**Balancing machine for repair and small-series shops**

**Who needs it and why**
- Shops that overhaul motor armatures, fan wheels and rollers now send them out for balancing.
- They need a floor-standing machine that spins a rotor in its own journals and shows how much mass to add or remove, and at what angle, in two planes.

**Rotors**
- 15 to 250 kg, with up to 60% of the weight on one journal.
- Body up to 1000 mm in diameter; journals 25 to 80 mm, with their middles 60 to 1700 mm apart.
- Many have blades or windings and no smooth outside surface.
- Each has a 25 mm drive end with an 8 x 7 key.

**Performance**
- Balancing speed of at least 1200 rpm.
- A solid rotor of 250 kg and 500 mm diameter reaches 1200 rpm within 35 s.
- Remaining unbalance of 2 g mm per kg of rotor, tested to ISO 21940-21.
- A new rotor is read correctly on its first run, from its dimensions alone.

**Use**
- A crane lowers the rotor in from above.
- One person resets the machine for another rotor without a crane.
- Guards over the drive stay shut until it stands still.
- Dry workshop, 5 to 40 °C, with metal dust.

**Limits**
- Length without the controls: 3.5 m.
- Mass with controls and test rotor: 2000 kg.
- Supply: 3 x 400 V, 16 A.

**Business**
- 40 machines a year.
- Cost to make: 30,000 euros at most.
- We are a medium-sized machine builder with machining, sheet metal, welding and assembly. Foundries, forges, moulders, extruders, platers, gear cutters and electronics firms are within reach.

The designer's answer:

**What the rotors ask for**

1. **Weight.** I size for 300 kg, a fifth over the brief. With 60% on one support that is 180 kg, or 180 x 9.81 = 1770 N.
2. **Signal.** A 15 kg rotor at 2 g mm/kg has 30 g mm left. At 1200 rpm (126 rad/s) that makes 0.00003 x 126² = 0.48 N, shared by two supports. The supports must measure tenths of a newton under 1770 N.
3. **Lift-off.** At 1200 rpm, a mass centre 9.81 / 126² = 0.62 mm off the axis makes a force equal to the rotor's weight. Rotors need a hold-down.
4. **Torque.** The solid test rotor has ½ x 250 x 0.25² = 7.8 kg m².

**Stiff supports or soft ones**

5. Soft supports run above their resonance, and their reading depends on the rotor's mass, so every new rotor needs trial weights. The brief wants a correct first run. I choose stiff supports, which measure force directly.
6. Each pedestal is one ductile iron casting. A slot parts a crossbar and two thin legs from a rigid core. Each leg is 20 x 45 in section and 108 long above the casting's shoulder, so 12EI/L³ gives about 50 N/µm, or 100 for both as ideal beams. Yielding roots and holes lower that, and the force cell adds to it; together I estimate 90 N/µm, still to be tested. With 180 kg of rotor and about 30 kg of crossbar, bridge and arch the resonance is then √(90,000,000 / 210) / 2π = 104 Hz, against 25 Hz at 1500 rpm.
7. Bolted steel leaves lose. A force of 245 N moves the crossbar by only 245 / 90 = 2.7 µm, and a joint can slip by as much.
8. A piezo cell stands between the crossbar and a housing bolted to the core. The housing's 18 mm posts pass through 20 mm holes in the rear leg without touching it. A plug preloads the cell with about 2 kN, so contact is never lost.

**Holding journals of any size on one axis**

9. Each support has two rollers, 100 in diameter and 103 apart. The contact lies 55° from the vertical for a 25 mm journal and 35° for 80 mm.
10. To keep the axis in line with the spindle, the rollers must drop 38 mm between those journals. The bridge has 50 mm of stroke, which covers journals of 20 to 90.
11. An M16 screw lifts the bridge. It locks itself, and two levers clamp the bridge. A knob sets the empty bridge; a 19 mm spanner trims it under load.
12. The axis lies 605 above the ways, which leaves 105 mm under a 1000 mm body.
13. A hinged arch over each support carries an adjustable bar with a phenolic tip, set just clear of the journal. The arches swing to the rear for the crane.

**Driving a rotor that has no smooth surface**

14. A belt round the rotor is cheap and adds no mass, but it can't run on blades. I choose a shaft with two universal joints and a keyed 25 mm adapter.
15. The motor is 5.5 kW, which leaves 34 N m at the spindle after the belts: 7.8 x 126 / 34 = 29 s. A 4 kW motor leaves 25 N m and takes 39 s, which is too long unless it is overloaded, and I keep the overload for air drag. At rated torque the motor draws 11 A and the controls about 1 A, within the 16 A supply; the overload may exceed it.
16. A motor in line with the spindle would add 465 mm behind the headstock and need a stand at spindle height. I put it under the spindle, with three A-section belts at 1:1; their guard adds 200 mm.
17. The spindle runs in two 6210 bearings, 454 apart, in a housing that is built on the bench. Its dial shows the correction angle.
18. A hood covers the joints. A spring-driven bolt locks it, and a standstill monitor must release it.

**Moving the supports by hand on a bed that can be carried**

19. A pedestal weighs about 130 kg complete. At a friction of 0.15 it needs 190 N. A 15-tooth sprocket (radius 38) on a stretched 10B chain turns that into 7 N m on a ratchet spanner. A milled rack over 2.2 m would cost more and do no more.
20. A key in a groove close behind the chain guides each pedestal. Two M16 bolts in T-slots hold it.
21. The bed is a grey iron casting with 20 mm walls and eight ribs, open below. Filling it with concrete would add damping, but 0.38 m³ x 2400 = 910 kg would take the machine past 2000 kg.
22. The controls stand in their own sheet-metal cabinet at the headstock end, clear of the crane's path. A filter fan blows clean air in, which leaves by louvres in the sides. A flush stop button, 22 across, is easily missed in a hurry and springs back. I choose a red latching mushroom, 40 across, on a yellow ring; it must be turned to release it before the drive can start again.

**Making 40 a year**

- Bed and spindle housing: cast in a full mould from cut foam, which saves a wooden pattern. The bed's ways, slots and groove are milled on a portal mill.
- Pedestals: GJS-600, cast and milled, in mirrored pairs, so that the rollers overhang inward and short rotors fit.
- Headstock: S235 plates of 8 with a back wall of 20, welded and stress-relieved, then bored in line.
- Rollers: 100Cr6, turned, hardened and ground with a 0.1 mm crown.
- Spindle, drive flange, dial and lift screws: C45 bar, turned; running seats are ground.
- Arches: S355, laser cut. What lies between their plates is ground from 10 mm stock.
- Guards and cabinet: steel sheet, mostly 1.5 and 2 mm, cut or punched and folded. No piece needs a press tool of its own.

**Bought**

- Motor, inverter, brake resistor, belts, bearings, seals, jointed shaft, chain, sprockets, T-nuts and clamping levers.
- Force cells, phase sensor, guard lock, safety relay, standstill monitor, switchgear, computer, monitor and proving rotor.

**Assembly**

1. Level the bed on its ten jack screws and stretch the chain.
2. Bolt and dowel the headstock.
3. Build the spindle unit aside, push it in, then add drive flange and dial.
4. Fit motor plate, motor, pulleys, belts and phase sensor.
5. Fit the trough, guard lock, jointed shaft and hood.
6. Build each pedestal with travel shaft, force cell, lift screw and bridge, then bolt it down.
7. Couple the proving rotor and pin the arches.
8. Fit out and wire the cabinet, close the covers and calibrate with known masses.

**Check against the brief**

- Rotor mass: the supports are sized for 300 kg; to be tested at full load.
- Body diameter 1000: met, with 105 mm left above the ways.
- Journals 25 to 80: met, 20 to 90.
- Support spacing 60 to 1700: met, 28 to 1873 between roller middles.
- 25 mm keyed drive end: met by the adapter, bore 25 with a keyway 8 wide.
- Speed 1200 rpm: met, 1500.
- Run-up in 35 s: met, 29 s at rated torque, without air drag. Bladed rotors are to be tested.
- Mass and angle in two planes: not shown. Two force cells and the phase sensor give the signals; the computer's program for them has to be written and tested.
- 2 g mm/kg: to be tested.
- Correct first run: missed for light rotors (see below), to be tested for the rest.
- Crane loading: met; the arches and hood open.
- Reset by one person: met on force, 7 N m at the spanner.
- Guards shut until standstill: missed for the hood, which holds only against a pull of up to about 140 N (see below). The belt guard and covers are screwed on.
- Dust: to be tested.
- 5 to 40 °C: not shown. The cabinet's inside temperature at 40 °C has to be worked out from its devices' losses and the fan's flow.
- Length 3.5 m: met, 3.1 m.
- Mass 2000 kg: to be checked with the rotor's guard; about 1660 kg without it, which leaves 340 kg.
- Supply 16 A: about 12 A at rated torque, but not shown for the 150% overload, where 11 x 1.5 + 1 = 17.5 A may flow. The inverter's input current has to be worked out, and its torque limit set to stay within 16 A.
- Cost: not costed; parts and hours must be added up against the 30,000 euros before release. The hand-set supports, chain, foam patterns and folded sheet serve it.

**Weak spots**

- There is no enclosure round the rotor. The installation needs its own safety assessment. A guard that locks like the hood must close round the rotor and open for the crane; its walls have to be worked out for thrown parts, and it adds mass and cost.
- The dial, 10 mm of the drive flange beside it and up to 40 mm of the adapter turn in the open. The rotor's guard must cover them too.
- About 2.5 kg of jointed shaft and adapter hangs on the rotor. If it runs 10 µm off centre it adds 25 g mm, most of a 15 kg rotor's allowance. Light rotors need a second run with the shaft turned half round on the adapter, which shows the shaft's own error but not the adapter's. The computer subtracts the error found on the proving rotor and that of each light rotor's own drive end, taken with a dial gauge. For that to hold, the adapter must grip without play; light rotors then have to be tested.
- If the brake resistor overheats, the drive is cut and the rotor coasts, with only its drive under the locked hood. The rotor's guard must stay locked until standstill too, and the resistor's heating over repeated stops must be worked out.
- With the latch open, a pull of more than about 140 N on the hood's front edge can twist the lock's flag. The lock must move to the hood's front: 53 mm behind the hinge, its 2000 N bolt holds only 2000 x 53 / 129 = 820 N at an edge 129 mm before it. Flag and hood must be stiffened for the hand forces in ISO 14119, and tested.
- The pickup cables trail on the floor in conduits. A cable chain for each pedestal, on the bed's rear, must carry them.

**Open points**

The machine as drawn has none of these changes yet.

- Needed before release: rotor guard, hood lock at the front with stiffer flag and hood, cable chains, and an adapter without play; also the computer's balancing program, the inverter's torque limit and the cost sum.

design.py (build123d, millimetres) builds the pieces and their assembly, and ends with product, the parts list, where each made piece names the folder of its shop programs. Its other words: bodies: what moves as one, the first standing still; joins: how the copies of a body hold; joints: a tree, each at 0 in the pose drawn; stops: copies that meet at the end of a range; couples: gears, screws, belts and cables; followers: pushed along until they touch; order: each copy with the way it comes from, and how far; show: about six seconds of the product at work; yearly: how many are made in a year; spec: the ratings, loads, sizes and flows of such a product; drives: what moves each axis; tools: tool points with their payload; harnesses: wires and cables with their ends, holds and runs, cut to length. Part 1 of 7:

FILE: design.py
"""Horizontal hard-bearing balancing machine with universal-joint drive, for rotors of 10 to 300 kg."""

import functools
import math
from collections import defaultdict, namedtuple

from build123d import *


# Bed: x runs along it from the headstock's end, y = 0 is its middle
BED_L, BED_H = 2900, 250
BED_HALF, BED_WALL_HALF, BED_FOOT_HALF = 380, 368, 440
BED_LIP, BED_FOOT_H, BED_FLARE_R = 30, 52, 24
BED_SOLE_IN, BED_ARCH_HALF, BED_ARCH_H = 320, 250, 25
BED_WALL, BED_DECK, BED_RIB, BED_BAYS = 20, 18, 16, 9
BED_FILLET, RIB_HOLE_D, RIB_HOLE_Z, RIB_HOLE_YS = 8, 90, 115, (-200, 0, 200)
WAY_IN, WAY_DEPTH, TRAY_Z = 270, 55, 227
TRACK_X, TRACK_YS, TRACK_Z = 580, (-30, 66), 230  # machined strip under the chain
GUIDE_X, GUIDE_Y, GUIDE_W, GUIDE_DEPTH = 760, 47, 18, 8  # the pedestals' guide groove, close behind the chain that pulls them
SILL_XS = ((0, 24), (440, 484))  # they shut the tray under the headstock
SLOT_Y, SLOT_W, SLOT_HEAD_W, SLOT_HEAD_H, SLOT_DEPTH = 330, 18, 31, 12, 30  # T-slot 18, DIN 650
LIFT_HOLE_D, LIFT_HOLE_X, LIFT_HOLE_Z = 62, 452, 98
LEVEL_XS, LEVEL_Y = range(250, BED_L, 600), 410
ANCHOR_D, ANCHOR_SEAT_D, ANCHOR_SUNK, ANCHOR_XS = 18, 26, 17, [x + 60 for x in LEVEL_XS[::2]]  # beside the feet, for M16 cap screws in floor anchors
LEVEL_D, LEVEL_L, LEVEL_SOLE_D, LEVEL_SOLE_T, LEVEL_POCKET_D, LEVEL_KEY, LEVEL_KEY_DEPTH = 30, 52, 48, 10, 50, 19, 12
BED_EARTH_AT, FOOT_EARTH_AT, BED_BOND_AT = (456, 200), (445, 290), (290, BED_WALL_HALF, 110)  # M6
BED_TIE_XS, BED_TIE_Z, BED_LOOP_XS, BED_LOOP_Y = range(80, 1700, 400), 160, (1790, 1890), 422  # M5 for the signal cables' saddles
TNUT_L, TNUT_W, TNUT_HEAD, TNUT_H = 28, 28, 10, 20  # T-nut 18, DIN 508

# Travel chain 10B-1, ISO 606, stretched along the tray as a pin rack
CHAIN_PITCH, CHAIN_LINKS, CHAIN_ROLLER = 15.875, 139, 10.16
CHAIN_INNER, CHAIN_PLATE_T, CHAIN_PLATE_HS, CHAIN_WAIST = 9.65, 1.7, (14.7, 13), 0.7
CHAIN_PIN_D, CHAIN_PIN_L, CHAIN_PLAY = 5.08, 19, 0.1
CHAIN_X, CHAIN_Z = 640, TRACK_Z + 8
CHAIN_L = CHAIN_PITCH * CHAIN_LINKS
CHAIN_BOLT_L, CHAIN_ANCHOR_GAP = 52, 22
CHAIN_ANCHOR_L, CHAIN_ANCHOR_W, CHAIN_ANCHOR_H, CHAIN_ANCHOR_SCREW_Y = 20, 50, 16, 16
CHAIN_ANCHOR_XS = (CHAIN_X - CHAIN_ANCHOR_GAP - CHAIN_ANCHOR_L / 2, CHAIN_X + CHAIN_L + CHAIN_ANCHOR_GAP + CHAIN_ANCHOR_L / 2)
SPROCKET_TEETH, SPROCKET_TIP_D, SPROCKET_W, SPROCKET_HUB_D, SPROCKET_L, SPROCKET_PIN_Y = 15, 83, 9, 45, 36.3, 20
SPROCKET_PLAY, SPROCKET_SPACER_D, HUBPIN_D, HUBPIN_L = 0.2, 30, 6, 40
SPROCKET_R = SPROCKET_TEETH * CHAIN_PITCH / (2 * math.pi)

# Headstock
AXIS_H = 605  # above the ways
AXIS_Z = BED_H + AXIS_H
HEAD_L, HEAD_HALF, HEAD_H = 490, 362, 810
HEAD_T, HEAD_BACK_T = 8, 20
HEAD_RIB_W, HEAD_RIB_HS = 50, (410, 745)  # behind the front wall, below and above the spindle
HEAD_RELIEF_H, HEAD_RELIEF_L = 6, 350
HEAD_FOOT_W, HEAD_FOOT_H, HEAD_FOOT_L = 80, 25, HEAD_L - HEAD_BACK_T - HEAD_T
EYE_X, EYE_Y, EYE_BOSS_D, EYE_BOSS_H = 190, 250, 50, 28  # M16 for two eye bolts, over the centre of mass
HEAD_BOLT_XS, HEAD_DOWEL_X, HEAD_DOWEL_Y = (110, 380), 310, 292
HEAD_PLUG_D, HEAD_PLUG_Y, HEAD_PLUG_H = 32, -192, 460
HEAD_GLAND_XS, HEAD_GLAND_H = {"phase": 160, "hood": 205, "motor": 265}, 52
MOTOR_PORT_HALF, MOTOR_PORT_LOW, MOTOR_PORT_HIGH = 210, 50, 480
NOSE_RING_D, NOSE_RING_T = 230, 20
COVER_T, COVER_H, COVER_MID_H, COVER_EDGE, COVER_R = 1.5, 314, 239, 18, 8
COVER_LAP, OPENING_R = 34, 20
SIDE_COVER_L, SIDE_LOUVRE_PITCH = 416, 228
NOSE_COVER_L, NOSE_LOUVRE_PITCH = 460, 246
LOUVRE_L, LOUVRE_W, LOUVRE_H, LOUVRE_PITCH, COVER_LOUVRES = 70, 12, 6, 22.5, 5
BELT_GUARD_DEPTH, BELT_GUARD_LOW, BELT_GUARD_T = 200, 13, 2
BELT_SIDE_FOOT, BELT_SIDE_LAP, BELT_SIDE_SCREW_IN, BELT_SIDE_SCREW_PITCH = 42, 16, 30, 270
GUARD_POST_AF, GUARD_POST_STUD_L, GUARD_POST_Y, GUARD_POST_HS = 19, 16, 300, (90, 733)

# Spindle, its bearings and the belt drive; places along x
SPINDLE_FLANGE_D, SPINDLE_FLANGE_T, SPINDLE_FLANGE_PCD = 216, 14, 186
HOUSING_D, HOUSING_TAIL_D, HOUSING_WAIST_D, HOUSING_CORE_D, HOUSING_TAIL_X = 150, 140, 116, 82, -10
HOUSING_NECK_D, HOUSING_NECK_L, GREASE_ROOM_L, NIPPLE_POCKET_D, NIPPLE_SUNK, NIPPLE_TAP_L = 64, 12, 20, 18, 12, 8
HOUSING_NOSE_X = HEAD_L + SPINDLE_FLANGE_T
MAIN_BORE, MAIN_OD, MAIN_W = 50, 90, 20  # bearing 6210
FRONT_BEARING_X, REAR_BEARING_X = 466, 12
BEARING_SPRING_L, BEARING_SPRING_T, BEARING_SPRING_DS, BEARING_SPRING_WAVES = 4, 1, (78, 89.5), 4
SEAT_LAP = 15  # the seats reach under the spacer and centre it
RELIEF_W, UNDERCUT = 3, 1  # run-outs of threads and ground seats
CENTRE_HOLE_D = 5  # 60 degrees, for grinding and balancing
CAP_D, CAP_T, CAP_PCD = 128, 10, 110
FRONT_SEAL, REAR_SEAL = (60, 80, 8), (45, 62, 8)  # DIN 3760
NOSE_D, NOSE_X, NOSE_L = 35, HOUSING_NOSE_X + 2, 50  # keyed shaft 35
KEY_W, KEY_H, KEY_SEAT, KEY_HUB = 10, 8, 5, 3.3  # DIN 6885
NOSE_KEY_L, TAIL_KEY_L = 40, 70
DIAL_D, DIAL_W, DIAL_TICKS, DIAL_TICK_LS, DIAL_SCREW_AT = 130, 22, 72, (4, 7), 14
TICK_D, TICK_DEPTH, INDEX_L = 1.5, 0.3, 10
DRIVE_HUB_D, DRIVE_FLANGE_L, DRIVE_SCREW_AT = 62, 54, 32
PULLEY_D, PULLEY_W, PULLEY_HUB_D, PULLEY_L, PULLEY_BORE, PULLEY_X = 160, 50, 76, 80, 38, -25
PULLEY_SCREW_AT, GROOVE_PITCH, GROOVE_DEPTH = 15, 15, 13  # section A
PULLEY_RIM_T, PULLEY_RECESS = 22, 28
BELT_W, BELT_H, BELT_PITCH_H, BELT_ANGLE, BELT_LD = 13, 8, 3.3, 38, 1250  # V-belt A 1220
BELT_CENTRES = (BELT_LD - math.pi * PULLEY_D) / 2
BELT_ATS = [PULLEY_L - PULLEY_W / 2 + k * GROOVE_PITCH for k in (-1, 0, 1)]
MOTOR_PLATE_L, MOTOR_PLATE_W, MOTOR_PLATE_T, MOTOR_PLATE_X = 230, 390, 15, 145
MOTOR_LANDING_X, MOTOR_LANDING_W = -180, 260  # the plate reaches out through the port: a hoist sets the motor down there, and it slides in
JACK_XS, JACK_Y, JACK_L, CROSS_BAR_W = (65, 225), 170, 120, 50
PHASE_GAP, PHASE_BRACKET_T, PHASE_BRACKET_W, PHASE_CRANK, PHASE_SCREW_H = 1, 3, 44, 27, 42

# Universal-joint shaft with DIN 90 flanges: four M8 on 74.5, spigot 47
JOINT_FLANGE_D, JOINT_FLANGE_T, JOINT_PCD, JOINT_SPIGOT_D, JOINT_SPIGOT_H = 90, 8, 74.5, 47, 2
JOINT_X, JOINT_L, JOINT_CENTRE = NOSE_X + DRIVE_FLANGE_L, 250, 40
JOINT_SPAN, JOINT_EAR_T, JOINT_EAR_R, JOINT_CUP_D, JOINT_THROAT = 62, 12, 15, 19, 26
JOINT_CUPS, JOINT_BODY_D, JOINT_NECK_D, JOINT_CLIP_D, JOINT_CLIP_T = (36, 56), 28, 14, 20, 1  # over the needle cups' seals and floors; circlips DIN 472
JOINT_SLEEVE_D, JOINT_SLEEVE_L, JOINT_SPLINE_AF, JOINT_SPLINE_L, JOINT_LOCK_AT = 44, 100, 24, 112, 82
REACH, JOINT_SWING = (-30, 10), 21
REST_X, REST_W, REST_T, REST_GAP, REST_TOP_Z = 690, 60, 4, 5, 840  # the cradle that the uncoupled shaft lies in
ADAPTER_L, ADAPTER_FLANGE_T, ADAPTER_HUB_D, ADAPTER_BORE_L, ADAPTER_GRIP, ADAPTER_SCREW_AT = 48, 12, 48, 40, 25, 38
ROTOR_KEY_W, ROTOR_KEY_L, ROTOR_KEY_OUT = 8, 22, 3  # DIN 6885 on a shaft of 25

# Guard over the jointed shaft
GUARD_X, GUARD_L, GUARD_HALF, GUARD_T = 538, 290, 62, 2
GUARD_LOW_Z, GUARD_SEAM_Z, GUARD_TOP_Z, GUARD_TOP_R = 746, 820, 918, 26
GUARD_LATCH_X, GUARD_LATCH_Z, GUARD_HINGE_XS = 670, 812, (590, 776)
GUARD_SCREW_XS, GUARD_SLOT_X, GUARD_SLOT_Z = (620, 740), 735, 766
BRACKET_L, BRACKET_T, BRACKET_ROOT_H, BRACKET_TIP_H, BRACKET_PLATE_T = 290, 4, 66, 26, 10
BRACKET_SCREW_Y, BRACKET_SCREW_DOWN = 35, 45
FLAG_X, FLAG_L, FLAG_FOOT, FLAG_W, FLAG_T, FLAG_GAP = 531, 70, 30, 20, 4, 1
INTERLOCK_YS, INTERLOCK_Z, INTERLOCK_W, INTERLOCK_SCREW_YS, INTERLOCK_GRIP = (110, 230), 840, 40, (150, 220), 28
INTERLOCK_PLUG_Y, INTERLOCK_PLUG_L, INTERLOCK_PLUG_HOLE = 185, 20, 24
LOCK_BOLT_Y, LOCK_BOLT_D, LOCK_BOLT_L, LOCK_BOLT_STROKE = 120, 8, 28, 7

# Proving rotor
ROTOR_D, ROTOR_X, ROTOR_L, ROTOR_END_X = 178, 940, 250, 1300
JOURNAL_D, ROTOR_COLLAR_D, ROTOR_COLLARS = 25, 50, (8, 36)
ROTOR_PLANE_IN, ROTOR_HOLES, ROTOR_LIFT = 22, 12, 450

# Pedestals: u runs outward from the face that looks at the rotor, heights count from the ways
LEFT, RIGHT = -1, 1
PEDESTAL_X = {LEFT: 920, RIGHT: 1260}
TRAVEL_OUT = {LEFT: 15, RIGHT: 1500}
BASE_L, BASE_HALF, BASE_H, BASE_RELIEF_H = 120, 380, 130, 7
BASE_WALL, BASE_CORE_YS = 18, (62, 250)
NOTCH_HALF, NOTCH_H, NOTCH_L = 32, 102, 98
FRAME_T, FRAME_HALF, FRAME_H = 45, 228, 453
SHOULDER_HALF, SHOULDER_H, GUSSET_T = 285, 269, 32
WINDOW_HALF, WINDOW_LOW = 92, 272
GAP_LOW, GAP_HIGH = 361, 377
FLEXURE_T, FLEXURE_SLOT, FLEXURE_LOW = 20, 12, 252
UPRIGHT_T, UPRIGHT_IN, UPRIGHT_OUT, UPRIGHT_H = 20, 125, 202, 607
BASE_BOLT_U, SOLE_CUT = 75, 5  # depth of the seats and the relief in the sole
GUIDE_KEY_U, GUIDE_KEY_L, GUIDE_KEY_GRIP, GUIDE_SCREW_PITCH = 57, 110, 9, 60
GUIDE_PAD_US, GUIDE_PAD_YS = (10, 96), (26, BASE_CORE_YS[0])
GUIDE_KEY_H = BED_H + SOLE_CUT - TRACK_Z + GUIDE_DEPTH - 1
WIPER_L, WIPER_W, WIPER_T, WIPER_US, WIPER_Y = 104, 6, 6, (7, 113), 324
BASE_BOLT_SUNK, BASE_BOLT_SEAT_D, BASE_FILLET = 10, 32, 6
BASE_TIE_U, BASE_TIE_H = 42, 100  # M5 for the signal cable's saddle
STOP_HEAD_D = 13  # M8 cap screws in the front slot catch the T-nuts
TRAVEL_STOP_XS = [PEDESTAL_X[s] + s * (TRAVEL_OUT[s] + BASE_BOLT_U + (TNUT_L + STOP_HEAD_D) / 2) for s in (LEFT, RIGHT)]
CRANK_U, CRANK_H, CRANK_D, CRANK_SQUARE, CRANK_OUT = 50, CHAIN_Z + SPROCKET_R - BED_H, 20, 14, 22
BOSS_D, BOSS_T, BOSS_SCREW_PITCH = 50, 12, 38
BUSH_OD, BUSH_L = 26, 25

# Roller bridge and its lift screw
ROLLER_D, ROLLER_W, ROLLER_Y, ROLLER_CROWN, ROLLER_GAP, ROLLER_LIP = 100, 20, 51.5, 0.1, 1, 2.5
ROLLER_BORE, ROLLER_OD, ROLLER_BEARING_W = 20, 47, 14  # bearing 6204 with two shields
CIRCLIP_GROOVE_D, CIRCLIP_T = 49.5, 1.75  # DIN 472 for bore 47
QUENCH_R = 0.5  # rounds the floors of the hardened grooves
AXLE_HEAD_D, AXLE_HEAD_T, AXLE_PILOT, AXLE_THREAD_D, AXLE_THREAD_L, AXLE_NECK_D = 27, 3, 5, 12, 15, 9.4
ROLLER_H = AXIS_H - math.sqrt(((ROLLER_D + JOURNAL_D) / 2) ** 2 - ROLLER_Y**2)
BRIDGE_T, BRIDGE_HALF, BRIDGE_LOW, BRIDGE_H, BRIDGE_EAR_R, BRIDGE_LIP = 20, 215, 506, 72, 20, 8
BRIDGE_RELIEF_R, BRIDGE_RELIEF_H = 24, BRIDGE_H + 14  # under the journal
CLAMP_Y, CLAMP_H, CLAMP_SLOT = 160, 538, 10.5
LIFT_DOWN, LIFT_UP, LIFT_PITCH = 45, 5, 2  # journals of 90 down to 20
LIFT_U, LIFT_D, LIFT_COLLAR_D, LIFT_COLLAR_T, LIFT_STUB_D = 28, 16, 22, 8, 12
LIFT_NUT_D, LIFT_NUT_L, LIFT_FLATS = 24, 36, 19
KNOB_D, KNOB_H, KNOB_RIM_H, KNOB_HUB_D, KNOB_PIN_H, KNOB_FLUTE_D = 60, 32, 20, 30, 26, 16
KNOBPIN_D, KNOBPIN_L = 4, 30
KNOB_LOW = WINDOW_LOW + LIFT_DOWN + 1
SCALE_W, SCALE_T, SCALE_SCREW_PITCH, SCALE_PITCH, SCALE_TICK_LS = 18, 1.5, 62, 2.5, (5, 9)
LEVER_HUB_D, LEVER_HUB_L, LEVER_ROD_D, LEVER_L, LEVER_RAKE, LEVER_ANGLES = 20, 24, 9, 72, 20, (60, 255)

# Hold-down arch: y and the height above the uprights
ARCH_T, ARCH_STOCK, ARCH_GAP = 4, 10, 9.8  # what lies between the plates is ground from one stock
ARCH_KNEE, ARCH_CROWN, ARCH_KNEE_IN, ARCH_CROWN_IN = (200, 111), (102, 206), (130, 98), (74, 146)
ARCH_PIN, ARCH_PIN_D, ARCH_HEEL_R = (180, 21), 10, 20
ARCH_RIVETS, ARCH_RIVET_D, ARCH_RIVET_HOLE, ARCH_SPACER_LOW, ARCH_CLAMP_H = [(165, 78), (150, 122), (75, 178)], 5, 5.2, 60, 176
HOOK_PIN, HOOK_HEEL = (-184, 43), (-16, 10)
HOOK_TOE_YS, HOOK_LIP_YS, HOOK_LIP_H, HOOK_PLAY = (14, 22), (-4, 4), -30, 0.3  # from the hook's pin
PIN_HEAD_D, PIN_HEAD_T, PIN_GRIP = 15, 2, ARCH_GAP + 2 * ARCH_T + 0.2
E_CLIP_GROOVE_D, E_CLIP_D, E_CLIP_T = 8, 16, 1  # DIN 6799
HOOK_STEM_AT, HOOK_STEM_D, HOOK_STEM_L, HOOK_STUD_L, HOOK_STEM_DROOP, HOOK_BALL_D = 20, 8, 36, 11, 20, 25
ARCH_LEVER_L = 108
CLAMP_BUSH_D, CLAMP_BUSH_L, CLAMP_BUSH_HOLE = 21.8, 6, 22  # through the outer plate, so that the lever presses the bar itself
LUG_T, LUG_FOOT_H, LUG_SCREW_YS = 9.5, 26, (138, 157)
BAR_W, BAR_T, BAR_L, BAR_RANGE, BAR_RAISED = 50, ARCH_GAP - 0.15, 185, (-2.5, 100), {LEFT: 0, RIGHT: 14}
TIP_W, TIP_H, TIP_T, TIP_GAP, TIP_SCREW_PITCH = 38, 22, 12, 3.2, 22

# Force pickup on the rear edge of each pedestal
PICKUP_T, PICKUP_GAP, PICKUP_LOW, PICKUP_H, PICKUP_FOOT_W, PICKUP_TOP_W = 40, 3, 291, 141, 72, 46
PICKUP_SCREW_HS, PICKUP_SEAT, PICKUP_POST_D, PICKUP_POST_HOLE = (314, 350), 20, 18, 20
CELL_H, CELL_D, CELL_L, CELL_BUTTON_D, CELL_CROWN_R = 408, 25, 16, 14, 100
CELL_AT, CELL_SEAT_D, CELL_SEAT_YS = 7, 25.25, (5, 13)  # from the housing's front
ANVIL_D, ANVIL_L, ANVIL_HOLE = 12, 24, 14
ANVIL_IN = ANVIL_L - PICKUP_GAP - CELL_AT
PRELOAD_PLUG_D, PRELOAD_PLUG_L, PRELOAD_LOCK_Y = 30, 20, 33
CELL_ROOM_D = PRELOAD_PLUG_D - 1.5
SOCKET_H, SOCKET_ASIDE, SOCKET_D, SOCKET_OUT = 303, 11, 12, 30
INSERT_D, INSERT_OUT, CONTACT_D, CONTACT_L, CONTACT_PCD = 10, 4, 1, 6, 5
INSERT_COLLAR_D, INSERT_COLLAR_L = 10.5, 2
SOCKET_IN, LEAD_WAY_Y, LEAD_WAY_L, LEAD_PLUG_D = 8, 15, 115, 12

# Cabinet: X to the right, Y from its front to the rear
CAB_AT, CAB_TURN = (-354, -640, 0), 45
CAB_W, CAB_D, CAB_H = 570, 600, 1710
CAB_T, FACE_T, CAB_FLANGE, CAB_SIDE_R = 1.5, 2, 20, 3
PANEL_W, DOOR_GAP, DOOR_DEPTH = 506, 2, 15
DOOR_ZS, DRAWER_ZS, CONTROL_ZS, SCREEN_ZS = (84, 921), (985, 1085), (1114, 1257), (1318, 1665)
PANEL_LAP, PANEL_STUD_X, PANEL_STUD_OUT, STUD_HOLE = 5, 220, 10, 5.8
SCREEN_W, SCREEN_H, SCREEN_Z = 420, 256, 1490
SCREEN_KEY_AT, SCREEN_KEY_D = (194, 1349), 16
MONITOR_W, MONITOR_H, MONITOR_T, MONITOR_STUDS = 450, 306, 45, (476, 220)
CONTROL_Z, SWITCH_X, LAMP_X, STOP_X, START_X, POWER_X = 1185, -160, -50, 63, 125, 215
PULL_L, PULL_W, PULL_DEPTH, PULL_RIM = 90, 36, 13, 4
DOOR_PULL_AT, DRAWER_PULL_Z, LOCK_AT = (150, 498), 1027, (218, 500)
PIVOT_IN, PIVOT_Y, PIVOT_BLOCK, PIVOT_PIN_L, PIVOT_HEAD, PIVOT_HOLE, STOP_T = 9, 8, (30, 14, 8), 8, (10, 4), 5.4, 8
VENT_L, VENT_IN, VENT_Z, VENT_ROWS = 50, 85, 1405, 22
REAR_PORT_W, REAR_PORT_ZS, REAR_LAP = 520, (650, 1650), 20
GASKET_W, GASKET_T, REAR_SCREW_BAYS, REAR_NOTCH = 19, 1.5, (3, 5), 11
ENTRY_Z, ENTRY_XS, SOCKET_XS = 90, {"motor": -220, "mains": 40}, {"hood": 100, "phase": 145, "left": 190, "right": 235}
FAN_AT, FAN_W, FAN_CUT, FAN_FRONT, FAN_BACK, FAN_D = (-90, 250), 204, 177, 24, 105, 115
FAN_SEAL_WS, FAN_SEAL_T, FAN_SEAL_SUNK = (200, 181), 2, 1.4
CAB_ANCHOR_PITCH = 460
SHELF_Z, SHELF_YS, SHELF_FLANGE, SHELF_GROMMET_AT = 1125, (90, 520), 40, (50, 450)
TRAY_W, TRAY_L, TRAY_H, DRAWER_TRAY_Z, RUNNER_Z, RUNNER_Y = 480, 370, 55, 993, 1024, 20
CARRIER_H, CARRIER_L, DRAWER_OUT = 60, 366, 245
DRAWER_ROOM_YS, DRAWER_FLOOR_Z, DRAWER_ROOM_FLANGE, DRAWER_GROMMET_AT = (FACE_T + CAB_T, 394), 968, 15, (-170, 1100)
BACKPLATE_W, BACKPLATE_Y, BACKPLATE_ZS, PLATE_GROMMETS = 500, 400, (310, 930), {"resistor": (-110, 430), "cords": (90, 360)}  # it passes the door
PLATE_SCREW_X, PLATE_SCREW_IN, PLATE_LUG_L, PLATE_LUG_W, PLATE_LUG_T = 235, 25, 62, 30, 3
VFD_AT, RAIL_XS, RAIL_ZS, RAIL_FREE = (-170, 760), (-25, 245), (730, 520), 19
DUCT_W, DUCT_H, DUCT_T, DUCT_XS, DUCT_ZS, DUCT_SLOT, DUCT_SLOT_XS = 40, 60, 1.5, (-55, 245), (610, 850), 14, range(-5, 230, 20)
Device = namedtuple("Device", "width height depth nose shoulder poles tiers", defaults=[1])
TIER_BACK, TIER_UP = 12, 22  # from one tier of terminals to the next
RAIL_DEVICES = {"Main breaker": Device(53.4, 85, 68, 45, 44, 3), "Control breaker": Device(17.8, 85, 68, 45, 44, 1), "Contactor": Device(45, 85, 97, 51, 68, 6),
                "Power supply": Device(40, 90, 100, 70, 80, 4), "Mains terminals": Device(49.6, 48, 42, 33, 31, 8), "Supply terminals": Device(55.8, 48, 42, 33, 31, 9),
                "Safety relay": Device(22.5, 99, 114, 45, 66, 4, 2), "Standstill monitor": Device(22.5, 99, 114, 45, 66, 3, 2), "Control terminals": Device(55.8, 48, 42, 33, 31, 9),
                "End stop": Device(9.5, 44, 15, 20, 10, 0)}
RAIL_ROWS = (("End stop", "Main breaker", "Control breaker", "Contactor", "Power supply", "End stop", "Safety relay", "Standstill monitor", "End stop"),
             ("End stop", "Mains terminals", "Supply terminals", "Control terminals", "End stop"))
RESISTOR_Z, RESISTOR_SIZE, RESISTOR_OFF, RESISTOR_FEET, RESISTOR_BOX_L = 500, (450, 200, 120), 20, (470, 150), 70  # outside, on the cabinet's back
COMPUTER_SIZE, COMPUTER_X, COMPUTER_SCREWS = (250, 300, 150), -110, (274, 200)
KEYBOARD_SIZE, KEYBOARD_Y = (380, 135, 16), 110
BOARD_AT, BOARD_SIZE, BOARD_HOLE_XS, BOARD_HOLE_Y, STANDOFF_H = (180, 380), (140, 100, 1.6), (-64, 0, 64), 32, 10
BOARD_SOCKET_XS = {"usb": -48, "supply": -22, "phase": 5, "left": 28, "right": 50}  # along its rear edge
BOARD_LED_AT, SIGHT_HOLE_D = (-26.5, -1), 8
SCREEN_COVER_W, SCREEN_COVER_L, SCREEN_COVER_H, SCREEN_COVER_FOOT = 150, 96, 34, 15
EARTH_STUDS = {"backplate": (-30, 430), "floor": (0, 330), "panel": (0, 1155), "door": (-200, 150), "side": (70, 290), "back": (-120, 110),
               "screen": (130, 1318), "front": (130, 1287), "cover": (180, 820), "rear": (530, 860)}
EARTH_STUD_L, EARTH_FLANGE_D, EARTH_FLANGE_T = 12, 14, 2  # M5
GROMMET_D, GROMMET_BORE, MOUNT_W, MOUNT_H, SADDLE_SIZE, SADDLE_FLOOR = 32, 25, 19, 5, (22, 14, 9), 2

# Motor IEC 132S B3
MOTOR_H = 132  # shaft height
MOTOR_A = 216  # foot holes' spacing across the shaft
MOTOR_B = 140  # foot holes' spacing along the shaft
MOTOR_C = 89  # shaft's shoulder to the first foot holes
MOTOR_K = 12  # foot holes
MOTOR_HA = 16  # foot thickness
MOTOR_D = 38  # shaft diameter
MOTOR_E = 80  # shaft length from its shoulder
MOTOR_F = 10  # key width
MOTOR_GA = 41  # shaft's underside to the key's top
MOTOR_KEY = 70  # key length
MOTOR_TAP = 12  # centre thread in the shaft's end
MOTOR_AC = 258  # housing diameter over the fins
MOTOR_LB = 385  # length behind the shaft's shoulder
MOTOR_AD = 188  # axis to the terminal box's lid
MOTOR_BOX = 120  # terminal box width and length
MOTOR_BOX_WALL, MOTOR_BOX_DEPTH, MOTOR_LID_T, MOTOR_ENTRY_DOWN, MOTOR_STUD_PITCH = 5, 44, 8, 22, 20
MOTOR_MID = 160  # shaft's shoulder to terminal box and eye bolt
MOTOR_EYE_DS = (20, 36)  # eye bolt M8, DIN 580

# Spindle lock nut M50 x 1.5
LOCKNUT_D = 50  # thread
LOCKNUT_OD = 70  # outside diameter
LOCKNUT_FACE = 64  # diameter of the pressing face
LOCKNUT_B = 14  # width
LOCKNUT_SLOT = 6  # slot width
LOCKNUT_DEEP = 2.5  # slot depth
LOCKNUT_GRUB = 4  # locking screws' thread
LOCKNUT_PCD = 60  # locking screws' circle, in the outer face

# Grease nipple M6, DIN 71412 A
NIPPLE_D = 6  # thread, major diameter
NIPPLE_DEEP = 5.5  # length of the thread
NIPPLE_AF = 7  # hexagon, across flats
NIPPLE_BODY = 3  # height of the hexagon
NIPPLE_HEAD_H = 7.5  # height of the head
NIPPLE_HEAD = 6.5  # diameter of the head's bead, which the coupler grips

# Set screw M6 x 8 with brass tip
SET_SCREW_BRASS_D = 6  # thread, major diameter
SET_SCREW_BRASS_L = 8  # length with the tip
SET_SCREW_BRASS_PITCH = 1  # thread pitch, coarse
SET_SCREW_BRASS_KEY = 3  # hexagon socket, across flats
SET_SCREW_BRASS_SOCKET = 3.5  # socket depth
SET_SCREW_BRASS_TIP = 2.9  # tip diameter
SET_SCREW_BRASS_OUT = 1.4  # how far the tip stands out
SET_SCREW_BRASS_IN = 1.4  # how deep the tip sits in the screw

# Inductive phase sensor M12
PHASE_D = 12  # thread
PHASE_PITCH = 1  # pitch
PHASE_L = 60  # length in all
PHASE_LT = 42  # threaded length
PHASE_AF = 17  # nuts, across flats
PHASE_NUT = 4  # nut's thickness
PHASE_AT = 8  # front nut's back face, from the sensing face

# Cable glands, tightened on their cables
Gland = namedtuple("Gland", "d flats high cable")
GLANDS = {"Gland": Gland(25, 30, 30, 10.6), "Small gland": Gland(16, 20, 24, 5.2)}
GLAND_THREAD_L, GLAND_HEX_H, GLAND_DOME_H = 9, 6, 8

# Toggle latch 75
LATCH_L = 75  # length shut, from the lever's tail to the bail's end
LATCH_W = 25  # width over the bail
LATCH_T = 1.2  # sheet thickness
LATCH_XB = 28  # bail's outer end, from the lever's pivot
LATCH_WIRE = 3  # bail's wire
LATCH_ZP = 8.4  # lever's pivot above the base's back
LATCH_ZB = 6  # middle of the bail above the base's back
LATCH_RP = 6.6  # lever's height above its pivot
LATCH_E = 7  # bail's pivot behind the lever's pivot
LATCH_PIN = 3  # rivet diameter
LATCH_BL = 42  # base's tail, from the lever's pivot
LATCH_HX = [-11, -36]  # screw holes, from the lever's pivot
LATCH_HOLE = 4.3  # screw hole

# Its catch plate
CATCH_W = 25  # width
CATCH_T = 1.2  # sheet thickness
CATCH_LONG = 16.29  # length over all
CATCH_HOOK = 12.5  # hook's width; goes inside the bail
CATCH_ZB = 6  # middle of the bail above the back
CATCH_BAR = 3  # wire that the hook takes
CATCH_HX = 9.5  # screw holes behind the bearing line
CATCH_PITCH = 14  # between the two screw holes
CATCH_HOLE = 4.3  # screw hole

# Weld-on hinge 10 x 50
HINGE_L = 50  # length
HINGE_D = 10  # barrel diameter
HINGE_PIN = 6  # pin diameter
HINGE_LIFT = 18  # height that the door lifts to come off
HINGE_RING = 1  # thickness of the brass ring between the halves

# Main switch 32 A
MAINS_A = 64  # front plate, square
MAINS_PLATE = 6  # front plate thickness
MAINS_E = 48  # fixing holes apart, both ways
MAINS_SCREW = 4  # fixing screw
MAINS_CENTRE = 12  # panel hole for the shaft
MAINS_B = 58  # switch body, square
MAINS_BASE = 22  # depth of the indexing part behind the panel
MAINS_STAGE = 12.8  # depth of one contact stage
MAINS_STAGES = 2  # stages, two contacts each
MAINS_GRIP = 44  # knob's grip length
MAINS_KNOB_D = 38  # knob's disc
MAINS_KNOB_H = 26  # knob height above the plate
MAINS_ANGLES = [0, 60]  # knob angles of the positions, clockwise from the top

# Push buttons 22
PUSH_BEZEL = 29.5  # bezel diameter
PUSH_BEZEL_H = 11  # bezel height
PUSH_THREAD = 22  # barrel thread, major diameter
PUSH_BUTTON = 22.5  # button diameter
PUSH_TRAVEL = 4  # button travel
PUSH_BLOCK_XS = (-10, 10)  # contact blocks' middles
PUSH_BLOCK_L = 40  # contact block length, along y
PUSH_DEPTH = 52  # depth behind the panel's front
MUSHROOM_D, MUSHROOM_H = 40, 26  # the stop button's head: diameter, and height above the panel
STOP_LABEL_D, STOP_LABEL_T = 60, 0.5  # yellow ring round it
PANEL_NUT_D, PANEL_NUT_H, BACKING_NUT_H = 28, 5, 3

# Signal lamp 22
LAMP_D = 22  # body's thread
LAMP_HEAD = 29  # collar diameter
LAMP_FRONT = 12  # height in front of the panel
LAMP_DEPTH = 42  # depth behind the panel's front face
LAMP_THREAD_L = 27  # threaded length
LAMP_COLLAR, LAMP_NECK = 3, 7  # heights of the collar and of the lens's thread
LAMP_BAY, LAMP_SCREW_PITCH = 9, 10.5  # terminals: depth of their bays, and distance
LAMP_SCREW = 6.5  # terminal screw's head

# Push button 16
MINI_BARREL = 16  # barrel thread, major diameter
MINI_HEAD = 18  # head diameter
MINI_HEAD_H = 2  # head height
MINI_BUTTON = 12  # button diameter
MINI_RAISE = 0.3  # how far the button stands above the head
MINI_TRAVEL = 2.5  # button travel
MINI_THREAD_L = 15  # threaded length behind the panel's front
MINI_DEPTH = 26  # depth behind the panel's front, without the tabs
MINI_TAB_XS = (-4, 0, 4)  # tabs' places
MINI_TAB_L = 7  # tab length
MINI_NUT = 18  # nut across flats

# Cam lock 19 x 16
LOCK_D = 19  # barrel's thread
LOCK_FLAT = 16  # barrel across its two flats
LOCK_L = 16  # barrel length under the head
LOCK_HEAD = 23  # head diameter
LOCK_HEADH = 2.5  # head height
LOCK_PLUG = 13  # plug diameter
LOCK_AF = 22  # nut across flats
LOCK_CAM = 45  # cam length from the plug's axis
LOCK_CAMW = 16  # cam width
LOCK_CAMT = 2  # cam thickness
LOCK_SCREW = 8  # cam screw's head, across flats
LOCK_KEYW = 7.5  # key blade width
LOCK_KEYL = 16  # key blade length in the plug

# Drawer runners 35 x 350
SLIDE_H = 35  # height of the slide
SLIDE_L = 350  # length, shut
SLIDE_DEEP = 10  # thickness, from cabinet to drawer
SLIDE_T = 1.2  # steel thickness
SLIDE_BALL = 4.0  # ball diameter
SLIDE_DH = 26.6  # height of the drawer rail
SLIDE_CX = [37, 165, 325]  # screw holes of the cabinet rail, back from the front end
SLIDE_DX = [35, 175, 315]  # screw holes of the drawer rail, back from the front end
SLIDE_HOLE = 4.3  # screw hole

# Weld stud M4 x 10
STUD_M = 4  # thread, major diameter
STUD_NECK = 2  # height at which the rolled thread begins
STUD_L = 10  # length from the sheet, flange included
STUD_FLANGE = 5.5  # flange diameter
STUD_H = 1  # flange thickness, 0.7 to 1.4

# Frequency inverter
VFD_W = 150  # width
VFD_H = 232  # height
VFD_D = 232  # depth
VFD_HX = 130  # holes apart across
VFD_HY = 220  # holes apart upright
VFD_HOLE = 5  # screw hole
VFD_CASE_H = 207  # height without the lugs
VFD_SINK = 81  # depth of the heat sink
VFD_FIN_PITCH, VFD_FIN_T, VFD_FINS = 8, 2, 18
VFD_FAN_W, VFD_FAN_T, VFD_FAN_PITCH = 60, 25, 70

# Standard parts
PITCH = {3: 0.5, 4: 0.7, 5: 0.8, 6: 1, 8: 1.25, 10: 1.5, 12: 1.75, 16: 2, 20: 2.5}
CORE = {3: 2.5, 4: 3.3, 5: 4.2, 6: 5, 8: 6.8, 10: 8.5, 12: 10.2, 16: 14}
CAP_HEAD = {3: (5.5, 2.5), 4: (7, 3), 5: (8.5, 4), 6: (10, 5), 8: (13, 6), 10: (16, 8), 12: (18, 10), 16: (24, 14)}  # ISO 4762: head, key
BUTTON_HEAD = {3: (5.7, 1.65, 2), 4: (7.6, 2.2, 2.5), 5: (9.5, 2.75, 3), 6: (10.5, 3.3, 4), 8: (14, 4.4, 5)}  # ISO 7380: head, height, key
NUT = {4: (7, 3.2), 5: (8, 4.7), 8: (13, 6.8), 16: (24, 14.8)}  # ISO 4032: flats, height
WASHER = {10: (10.5, 20, 2), 16: (17, 30, 3)}  # ISO 7089
CLEAR = {3: 3.4, 4: 4.5, 5: 5.5, 6: 6.6, 8: 9, 10: 11, 12: 13.5, 16: 17.5}
COUNTERBORE = {4: 8, 5: 10, 6: 11, 8: 15}
SOCKET_KEY, SOCKET_KEY_DEPTH = 8, 6
PRESS_NUT_HOLE, PRESS_NUT_COLLAR = 5.5, 1.8
CLINCH_HOLE, CLINCH_SHANK, CLINCH_D, CLINCH_H = 8.7, 0.9, 11, 4  # self-clinching nut M6
RIVET_NUT_HOLE, RIVET_NUT_HEAD, RIVET_NUT_L = 6, (9, 1), 8.5

# Fits, on the diameter
PRESS, PUSH_FIT, SPIGOT_FIT, RUNNING, CAP_FIT = 0.01, 0.015, 0.04, 0.05, 0.15

X, Y, Z = Vector(1, 0, 0), Vector(0, 1, 0), Vector(0, 0, 1)
UP, DOWN = ((Align.CENTER, Align.CENTER, end) for end in (Align.MIN, Align.MAX))
CUT = Mode.SUBTRACT
BOTH = (-1, 1)


# Features that many pieces share; each acts on the part that is being built


def facing(at, way, across=None):
    """The place whose z points along way."""
    way = Vector(way).normalized()
    return Plane(origin=at, x_dir=across if across is not None else (Y if abs(way.X) > 0.5 else X).project_to_plane(Plane((0, 0, 0), z_dir=way)), z_dir=way).location


def bolt_circle(d, count, start=0, z=0):
    return [(d / 2 * math.cos(a), d / 2 * math.sin(a), z) for a in (math.radians(start + 360 * k / count) for k in range(count))]


def grid(xs, ys, z=0):
    return [(x, y, z) for x in xs for y in ys]


def pair(pitch, middle=0):
    return (middle - pitch / 2, middle + pitch / 2)


def mirrored(half):
    """A whole outline from the half that lies on the positive side."""
    return [*half, *((-a, *rest) for a, *rest in reversed(half))]


def middle(span):
    return sum(span) / 2


def extent(span):
    return span[1] - span[0]


def widened(span, by):
    return (span[0] - by, span[1] + by)


def block(xs, ys, zs, mode=Mode.ADD):
    with Locations(tuple(sum(span) / 2 for span in (xs, ys, zs))):
        Box(*(abs(span[1] - span[0]) for span in (xs, ys, zs)), mode=mode)


def rods(d, starts, way, length, mode=Mode.ADD):
    with Locations(*[facing(at, way) for at in starts]):
        Cylinder(d / 2, length, align=UP, mode=mode)


def drill(d, starts, way, depth):
    rods(d, starts, way, depth, CUT)


def tap(d, starts, way, depth):
    """Blind threads, with the core hole three pitches deeper."""
    drill(d, starts, way, depth)
    drill(CORE[d], starts, way, depth + 3 * PITCH[d])


def counterbore(d, starts, way, depth, sunk=None):
    drill(CLEAR[d], starts, way, depth)
    drill(COUNTERBORE[d], starts, way, sunk or d + 0.5)


def outline(points, plane=Plane.XY):
    """A face through corners; a third number rounds that corner."""
    with BuildSketch(plane) as sketch:
        with BuildLine():
            Polyline(*[p[:2] for p in points], close=True)
        make_face()
        for p in points:
            if len(p) > 2:
                fillet(sketch.vertices().sort_by_distance((*p[:2], 0))[0], p[2])
    return sketch.sketch


def prism(points, plane, span, mode=Mode.ADD):
    extrude(outline(points, plane.offset(min(span))), amount=abs(span[1] - span[0]), dir=plane.z_dir, mode=mode)


def turned(corners, mode=Mode.ADD):
    """A body of revolution about z through corners (diameter, z)."""
    revolve(outline([(d / 2, *rest) for d, *rest in corners], Plane.XZ), Axis.Z, mode=mode)


def undercut(d, shoulder, side):
    """Corners of the grinding wheel's run-out on one side of a shoulder, in rising z."""
    return [(d - UNDERCUT, shoulder), (d - UNDERCUT, shoulder + side * RELIEF_W), (d, shoulder + side * RELIEF_W)][::side]


def hexagon(flats, zs, mode=Mode.ADD):
    prism([p[:2] for p in bolt_circle(flats / math.cos(math.pi / 6), 6)], Plane.XY, zs, mode)


def channel(width, depth, t, r, plane, span):
    """Sheet folded to a U: the web's outside lies on the plane's first axis and the legs rise along its second."""
    a, b = width / 2, width / 2 - t
    prism([(-a, depth), (-a, 0, r + t), (a, 0, r + t), (a, depth), (b, depth), (b, t, r), (-b, t, r), (-b, depth)], plane, span)


def folded_angle(leg, upright, t, length):
    """Sheet folded to an L along y: its outsides lie on z = 0 and x = 0."""
    prism([(leg, 0), (0, 0, 2 * t), (0, upright), (t, upright), (t, t, t), (leg, t)], Plane.XZ, pair(length))


def pan(length, width, depth, t):
    """Sheet with four edges folded up at a radius of one thickness; its outside lies on z = 0."""
    channel(length, depth, t, t, Plane.XZ, pair(width - 4 * t))
    channel(width, depth, t, t, Plane.YZ, pair(length - 4 * t))


def louvre_form(length):
    with BuildPart() as form:
        prism([(-LOUVRE_W / 2, 0), (LOUVRE_W / 2, 0), (-LOUVRE_W / 2, LOUVRE_H)], Plane.YZ, pair(length))
        prism(mirrored([(length / 2, 0), (length / 2 - LOUVRE_H, LOUVRE_H)]), Plane.XZ, pair(LOUVRE_W), Mode.INTERSECT)
    return form.part


def louvres(length, columns, middle, rows, t):
    """Columns of louvres that open toward -y, raised from a sheet between z = 0 and t."""
    form, ys = louvre_form(length), [middle + (k - (rows - 1) / 2) * LOUVRE_PITCH for k in range(rows)]
    with Locations(*grid(columns, ys, t)):
        add(form)
    with Locations(*grid(columns, ys)):
        add(form, mode=CUT)


# Standard parts


def make_cap_screw(d, length):
    head, key = CAP_HEAD[d]
    with BuildPart() as screw:
        turned([(0, -length), (d - 1, -length), (d, 0.5 - length), (d, 0), (head, 0), (head, 0.9 * d), (head - 0.2 * d, d), (0, d)])
        hexagon(key, (0.45 * d, d), CUT)
    return screw.part


def make_button_screw(d, length):
    head, high, key = BUTTON_HEAD[d]
    with BuildPart() as screw:
        with BuildSketch(Plane.XZ):
            with BuildLine():
                rim = Polyline((0.65 * key, high), (0, high), (0, -length), (d / 2, -length), (d / 2, 0), (head / 2, 0), (head / 2, 0.15 * high))
                RadiusArc(rim @ 1, rim @ 0, -0.6 * head)
            make_face()
        revolve(axis=Axis.Z)
        hexagon(key, (0.4 * high, high), CUT)
    return screw.part


def make_hex_bolt(length):
    with BuildPart() as bolt:  # ISO 4017 M10
        turned([(0, -length), (9, -length), (10, 0.5 - length), (10, 0), (0, 0)])
        hexagon(16, (0, 6.4))
    return bolt.part


def make_set_screw(d, length):
    with BuildPart() as screw:
        turned([(0, -length), (0.7 * d, -length), (d, 0.15 * d - length), (d, 0), (0, 0)])
        hexagon(d / 2, (-0.4 * d, 0), CUT)
    return screw.part


def make_nut(d):
    flats, high = NUT[d]
    with BuildPart() as nut:
        hexagon(flats, (0, high))
        turned([(d, 0), (0.98 * flats, 0), (1.2 * flats, 0.12 * high), (1.2 * flats, 0.88 * high), (0.98 * flats, high), (d, high)], Mode.INTERSECT)
    return nut.part


def make_flange_nut():
    with BuildPart() as nut:  # DIN 6923 M4
        hexagon(NUT[4][0], (0, 4.5))
        turned([(0, 0), (10, 0), (10, 0.9), (NUT[4][0] - 0.2, 1.5), (0, 1.5)])
        Hole(2)
    return nut.part


def make_press_nut():
    with BuildPart() as nut:
        hexagon(NUT[4][0], (0, NUT[4][1]))
        rods(PRESS_NUT_HOLE + 4 * PRESS, [(0, 0, 0)], -Z, PRESS_NUT_COLLAR)  # its knurl is drawn plain
        Hole(2)
    return nut.part


def make_clinch_nut():
    with BuildPart() as nut:
        turned([(6, -CLINCH_SHANK), (CLINCH_HOLE, -CLINCH_SHANK), (CLINCH_HOLE, 0), (CLINCH_D, 0), (CLINCH_D, CLINCH_H), (6, CLINCH_H)])
    return nut.part


def make_clinch_stud():
    with BuildPart() as stud:  # M5; its head lies flush in the sheet
        turned([(0, 0), (5, 0), (5, EARTH_STUD_L - 0.6), (3.8, EARTH_STUD_L), (0, EARTH_STUD_L)])
    return stud.part


def make_rivet_nut():
    (head, t), d = RIVET_NUT_HEAD, RIVET_NUT_HOLE
    with BuildPart() as nut:  # as set, with its bulge behind the sheet
        turned([(CLEAR[4], t), (head, t), (head, 0), (d, 0), (d, -FACE_T), (head - 1, -FACE_T), (head - 1, -FACE_T - t), (d, -FACE_T - t), (d, -RIVET_NUT_L), (4, -RIVET_NUT_L),
                (4, -FACE_T - t), (CLEAR[4], -FACE_T - t)])
    return nut.part


def make_earth_stud():
    with BuildPart() as stud:
        turned([(0, 0), (EARTH_FLANGE_D, 0), (EARTH_FLANGE_D, EARTH_FLANGE_T), (5, EARTH_FLANGE_T), (5, EARTH_STUD_L - 0.5), (4, EARTH_STUD_L), (0, EARTH_STUD_L)])
    return stud.part


def make_ring(bore, outside, length):
    with BuildPart() as ring:
        Cylinder(outside / 2, length, align=UP)
        Hole(bore / 2)
    return ring.part


def make_sleeve(bore, outside, length, edge=0.5):
    with BuildPart() as sleeve:
        Cylinder(outside / 2, length, align=UP)
        Hole(bore / 2)
        chamfer(sleeve.edges().filter_by(GeomType.CIRCLE), edge)
    return sleeve.part


def make_e_clip():
    with BuildPart() as clip:
        with BuildSketch():
            Circle(E_CLIP_D / 2)
            Circle(E_CLIP_GROOVE_D / 2, mode=CUT)
            Rectangle(E_CLIP_D, 0.85 * E_CLIP_GROOVE_D, align=(Align.MIN, Align.CENTER), mode=CUT)
        extrude(amount=E_CLIP_T)
    return clip.part


def make_bore_circlip(groove, t):
    with BuildPart() as clip:  # DIN 472
        with BuildSketch():
            Circle(groove / 2)
            with Locations((0.45 * t, 0)):
                Circle(groove / 2 - 2 * t, mode=CUT)
            Rectangle(groove, groove / 4, align=(Align.MIN, Align.CENTER), mode=CUT)
            with PolarLocations(groove / 2 - 1.8 * t, 2, -24, 96):  # eyes for the pliers
                Circle(1.7 * t)
                Circle(0.7 * t, mode=CUT)
        extrude(amount=t)
    return clip.part


def make_pin(d, length, way=Z):
    with BuildPart() as pin:
        rods(d, [(0, 0, 0)], way, length)
        chamfer(pin.edges().filter_by(GeomType.CIRCLE), 0.08 * d)
    return pin.part


def make_rivet(d, grip):
    with BuildPart() as rivet:
        turned([(0, 0.6 * d), (0.6 * d, 0.56 * d), (1.3 * d, 0.34 * d), (1.75 * d, 0), (d, 0), (d, -grip / 2), (0, -grip / 2)])
        mirror(about=Plane.XY.offset(-grip / 2))
    return rivet.part


def race_d(bore, outside):
    return bore + 0.32 * (outside - bore)


def make_inner_ring(bore, outside, width):
    return make_ring(bore, race_d(bore, outside), width)


def make_outer_ring(bore, outside, width):
    inner, land = race_d(bore, outside) + 0.1, outside - 0.3 * (outside - bore)
    with BuildPart() as ring:
        turned([(inner, 0.3), (land, 0.3), (land, 0), (outside, 0), (outside, width), (land, width), (land, width - 0.3), (inner, width - 0.3)])
    return ring.part


def make_shaft_seal(bore, outside, width):
    with BuildPart() as seal:
        turned([(outside + 0.04, 0), (outside + 0.04, width - 1), (outside - 1.5, width), (bore + 3, width), (bore, 3), (bore, 2), (bore + 5, 2), (bore + 7, width - 2), (outside - 4, width - 2), (outside - 4, 0)])
    return seal.part

def make_wave_spring():
    rise, angles = (BEARING_SPRING_L - BEARING_SPRING_T) / 2, [math.radians(a) for a in range(0, 360, 9)]
    rims = [Edge.make_spline([(d / 2 * math.cos(a), d / 2 * math.sin(a), rise + rise * math.cos(BEARING_SPRING_WAVES * a)) for a in angles], periodic=True) for d in BEARING_SPRING_DS]
    with BuildPart() as spring:
        extrude(Face.make_surface_from_curves(*rims), amount=BEARING_SPRING_T, dir=Z)
    return spring.part


def make_spring_pin(d, length):
    wall = d / 5
    with BuildPart() as pin:  # ISO 8752
        turned([(d - 2 * wall, 0), (d - wall, 0), (d, -wall), (d, wall - length), (d - wall, -length), (d - 2 * wall, -length)])
        block(pair(0.12 * d), (-d, 0), (-length, 0), CUT)
    return pin.part


def make_key(length):
    with BuildPart() as key:
        with BuildSketch():
            SlotOverall(length, KEY_W)
        extrude(amount=KEY_H)
    return key.part


def make_t_nut():
    neck = (SLOT_W - 0.4) / 2
    with BuildPart() as nut:
        prism(mirrored([(TNUT_W / 2, -TNUT_HEAD), (TNUT_W / 2, 0), (neck, 0), (neck, TNUT_H - TNUT_HEAD)]), Plane.YZ, pair(TNUT_L))
        Hole(8)
    return nut.part


def make_carriage_bolt(length):
    with BuildPart() as bolt:  # DIN 603 M10
        turned([(0, -length), (9, -length), (10, 0.5 - length), (10, 0), (24, 0), (24, 1), (18, 3.5), (8, 5), (0, 5)])
        block(pair(10), pair(10), (-6, 0))
    return bolt.part


def make_clamp_lever(length=LEVER_L):
    rake = math.radians(LEVER_RAKE)
    with BuildPart() as lever:
        turned([(0, 0), (LEVER_HUB_D, 0), (LEVER_HUB_D, LEVER_HUB_L - 2), (LEVER_HUB_D - 4, LEVER_HUB_L), (0, LEVER_HUB_L)])
        rods(LEVER_ROD_D, [(0, 0, LEVER_HUB_L / 2)], (math.cos(rake), 0, math.sin(rake)), length)
        fillet(lever.faces().sort_by(Axis.X)[-1].edges(), 3)
        drill(10, [(0, 0, 0)], Z, LEVER_HUB_L - 4)
    return lever.part


def make_ball_knob():
    with BuildPart() as knob:  # DIN 319
        with Locations((0, 0, 10)):
            Sphere(HOOK_BALL_D / 2)
        split(bisect_by=Plane.XY)
        drill(6, [(0, 0, 0)], Z, 14)
    return knob.part


# Bed


SLOT_FLOOR_Z = BED_H - SLOT_DEPTH
T_SLOT = mirrored([(SLOT_HEAD_W / 2, SLOT_FLOOR_Z), (SLOT_HEAD_W / 2, SLOT_FLOOR_Z + SLOT_HEAD_H), (SLOT_W / 2, SLOT_FLOOR_Z + SLOT_HEAD_H), (SLOT_W / 2, BED_H - 1), (SLOT_W / 2 + 1, BED_H)])
T_SLOTS = [[(y + a, z) for a, z in T_SLOT] for y in pair(2 * SLOT_Y)]
GUIDE_GROOVE = [(x, GUIDE_Y + a, GUIDE_W / 2 - 0.5) for a, x in mirrored([(GUIDE_W / 2, GUIDE_X), (GUIDE_W / 2, BED_L + GUIDE_W)])]
BED_BAY = (BED_L - 2 * BED_WALL + BED_RIB) / BED_BAYS


def bed_room():
    """The hollow between two cross ribs, open below"""
    inner, under_way, under_deck = BED_WALL_HALF - BED_WALL, BED_H - WAY_DEPTH, TRAY_Z - BED_DECK
    half = [(BED_SOLE_IN, -1), (BED_SOLE_IN, 30, 12), (inner, 52, 12), (inner, under_way, 16), (WAY_IN - 5, under_way, 12), (WAY_IN - 25, under_deck, 12)]
    with BuildPart() as room:
        prism(mirrored(half), Plane.YZ, pair(BED_BAY - BED_RIB))
        fillet([edge for edge in room.faces().filter_by(Axis.X).edges() if edge.center().Z > 0], BED_FILLET)
    return room.part


def bed_casting():
    side = [(BED_ARCH_HALF, BED_ARCH_H, 60), (BED_SOLE_IN - 2, 0), (BED_FOOT_HALF, 0), (BED_FOOT_HALF, BED_FOOT_H, 6), (BED_WALL_HALF, BED_FOOT_H, BED_FLARE_R),
            (BED_WALL_HALF, BED_H - BED_LIP, 6), (BED_HALF, BED_H - BED_LIP, 3), (BED_HALF, BED_H), (WAY_IN, BED_H), (WAY_IN, TRAY_Z, 6)]
    room = bed_room()
    with BuildPart() as casting:
        prism(mirrored(side), Plane.YZ, (0, BED_L))
        block((TRACK_X, BED_L), TRACK_YS, (TRAY_Z, TRACK_Z))
        for xs in SILL_XS:
            block(xs, pair(2 * WAY_IN), (TRAY_Z, BED_H))
        drill(LIFT_HOLE_D, [(x, -BED_FOOT_HALF, LIFT_HOLE_Z) for x in (LIFT_HOLE_X, BED_L - LIFT_HOLE_X)], Y, 2 * BED_FOOT_HALF)  # for lifting bars
        drill(RIB_HOLE_D, grid([BED_BAY / 2], RIB_HOLE_YS, RIB_HOLE_Z), X, BED_L - BED_BAY)  # through the ribs
        with Locations((BED_L / 2, 0)), GridLocations(BED_BAY, 0, BED_BAYS, 1):
            add(room, mode=CUT)
    return casting.part


def make_bed():
    casting = bed_casting()
    with BuildPart() as bed:
        add(casting)
        for slot in T_SLOTS:
            prism(slot, Plane.YZ, (0, BED_L), CUT)
        prism(GUIDE_GROOVE, Plane.XY, (TRACK_Z - GUIDE_DEPTH, TRACK_Z), CUT)
        for d, depth in ((LEVEL_POCKET_D, LEVEL_SOLE_T), (LEVEL_D, BED_FOOT_H)):  # M30 x 1.5 for the levelling feet
            drill(d, grid(LEVEL_XS, pair(2 * LEVEL_Y)), Z, depth)
        for d, depth in ((ANCHOR_SEAT_D, ANCHOR_SUNK), (ANCHOR_D, BED_FOOT_H)):
            drill(d, grid(ANCHOR_XS, pair(2 * LEVEL_Y), BED_FOOT_H), -Z, depth)
        tap(6, [*grid(CHAIN_ANCHOR_XS, pair(2 * CHAIN_ANCHOR_SCREW_Y), TRACK_Z), (*BED_EARTH_AT, BED_H)], -Z, 12)
        tap(8, grid(TRAVEL_STOP_XS, [-SLOT_Y], SLOT_FLOOR_Z), -Z, 14)  # end stops of the pedestals
        drill(10, grid([HEAD_DOWEL_X], pair(2 * HEAD_DOWEL_Y), BED_H), -Z, 16)  # dowels of the headstock
        tap(5, grid(BED_TIE_XS, [BED_WALL_HALF], BED_TIE_Z), -Y, 10)
        tap(5, grid(BED_LOOP_XS, [BED_LOOP_Y], BED_FOOT_H), -Z, 10)
        tap(6, [BED_BOND_AT], -Y, 12)
    return bed.part
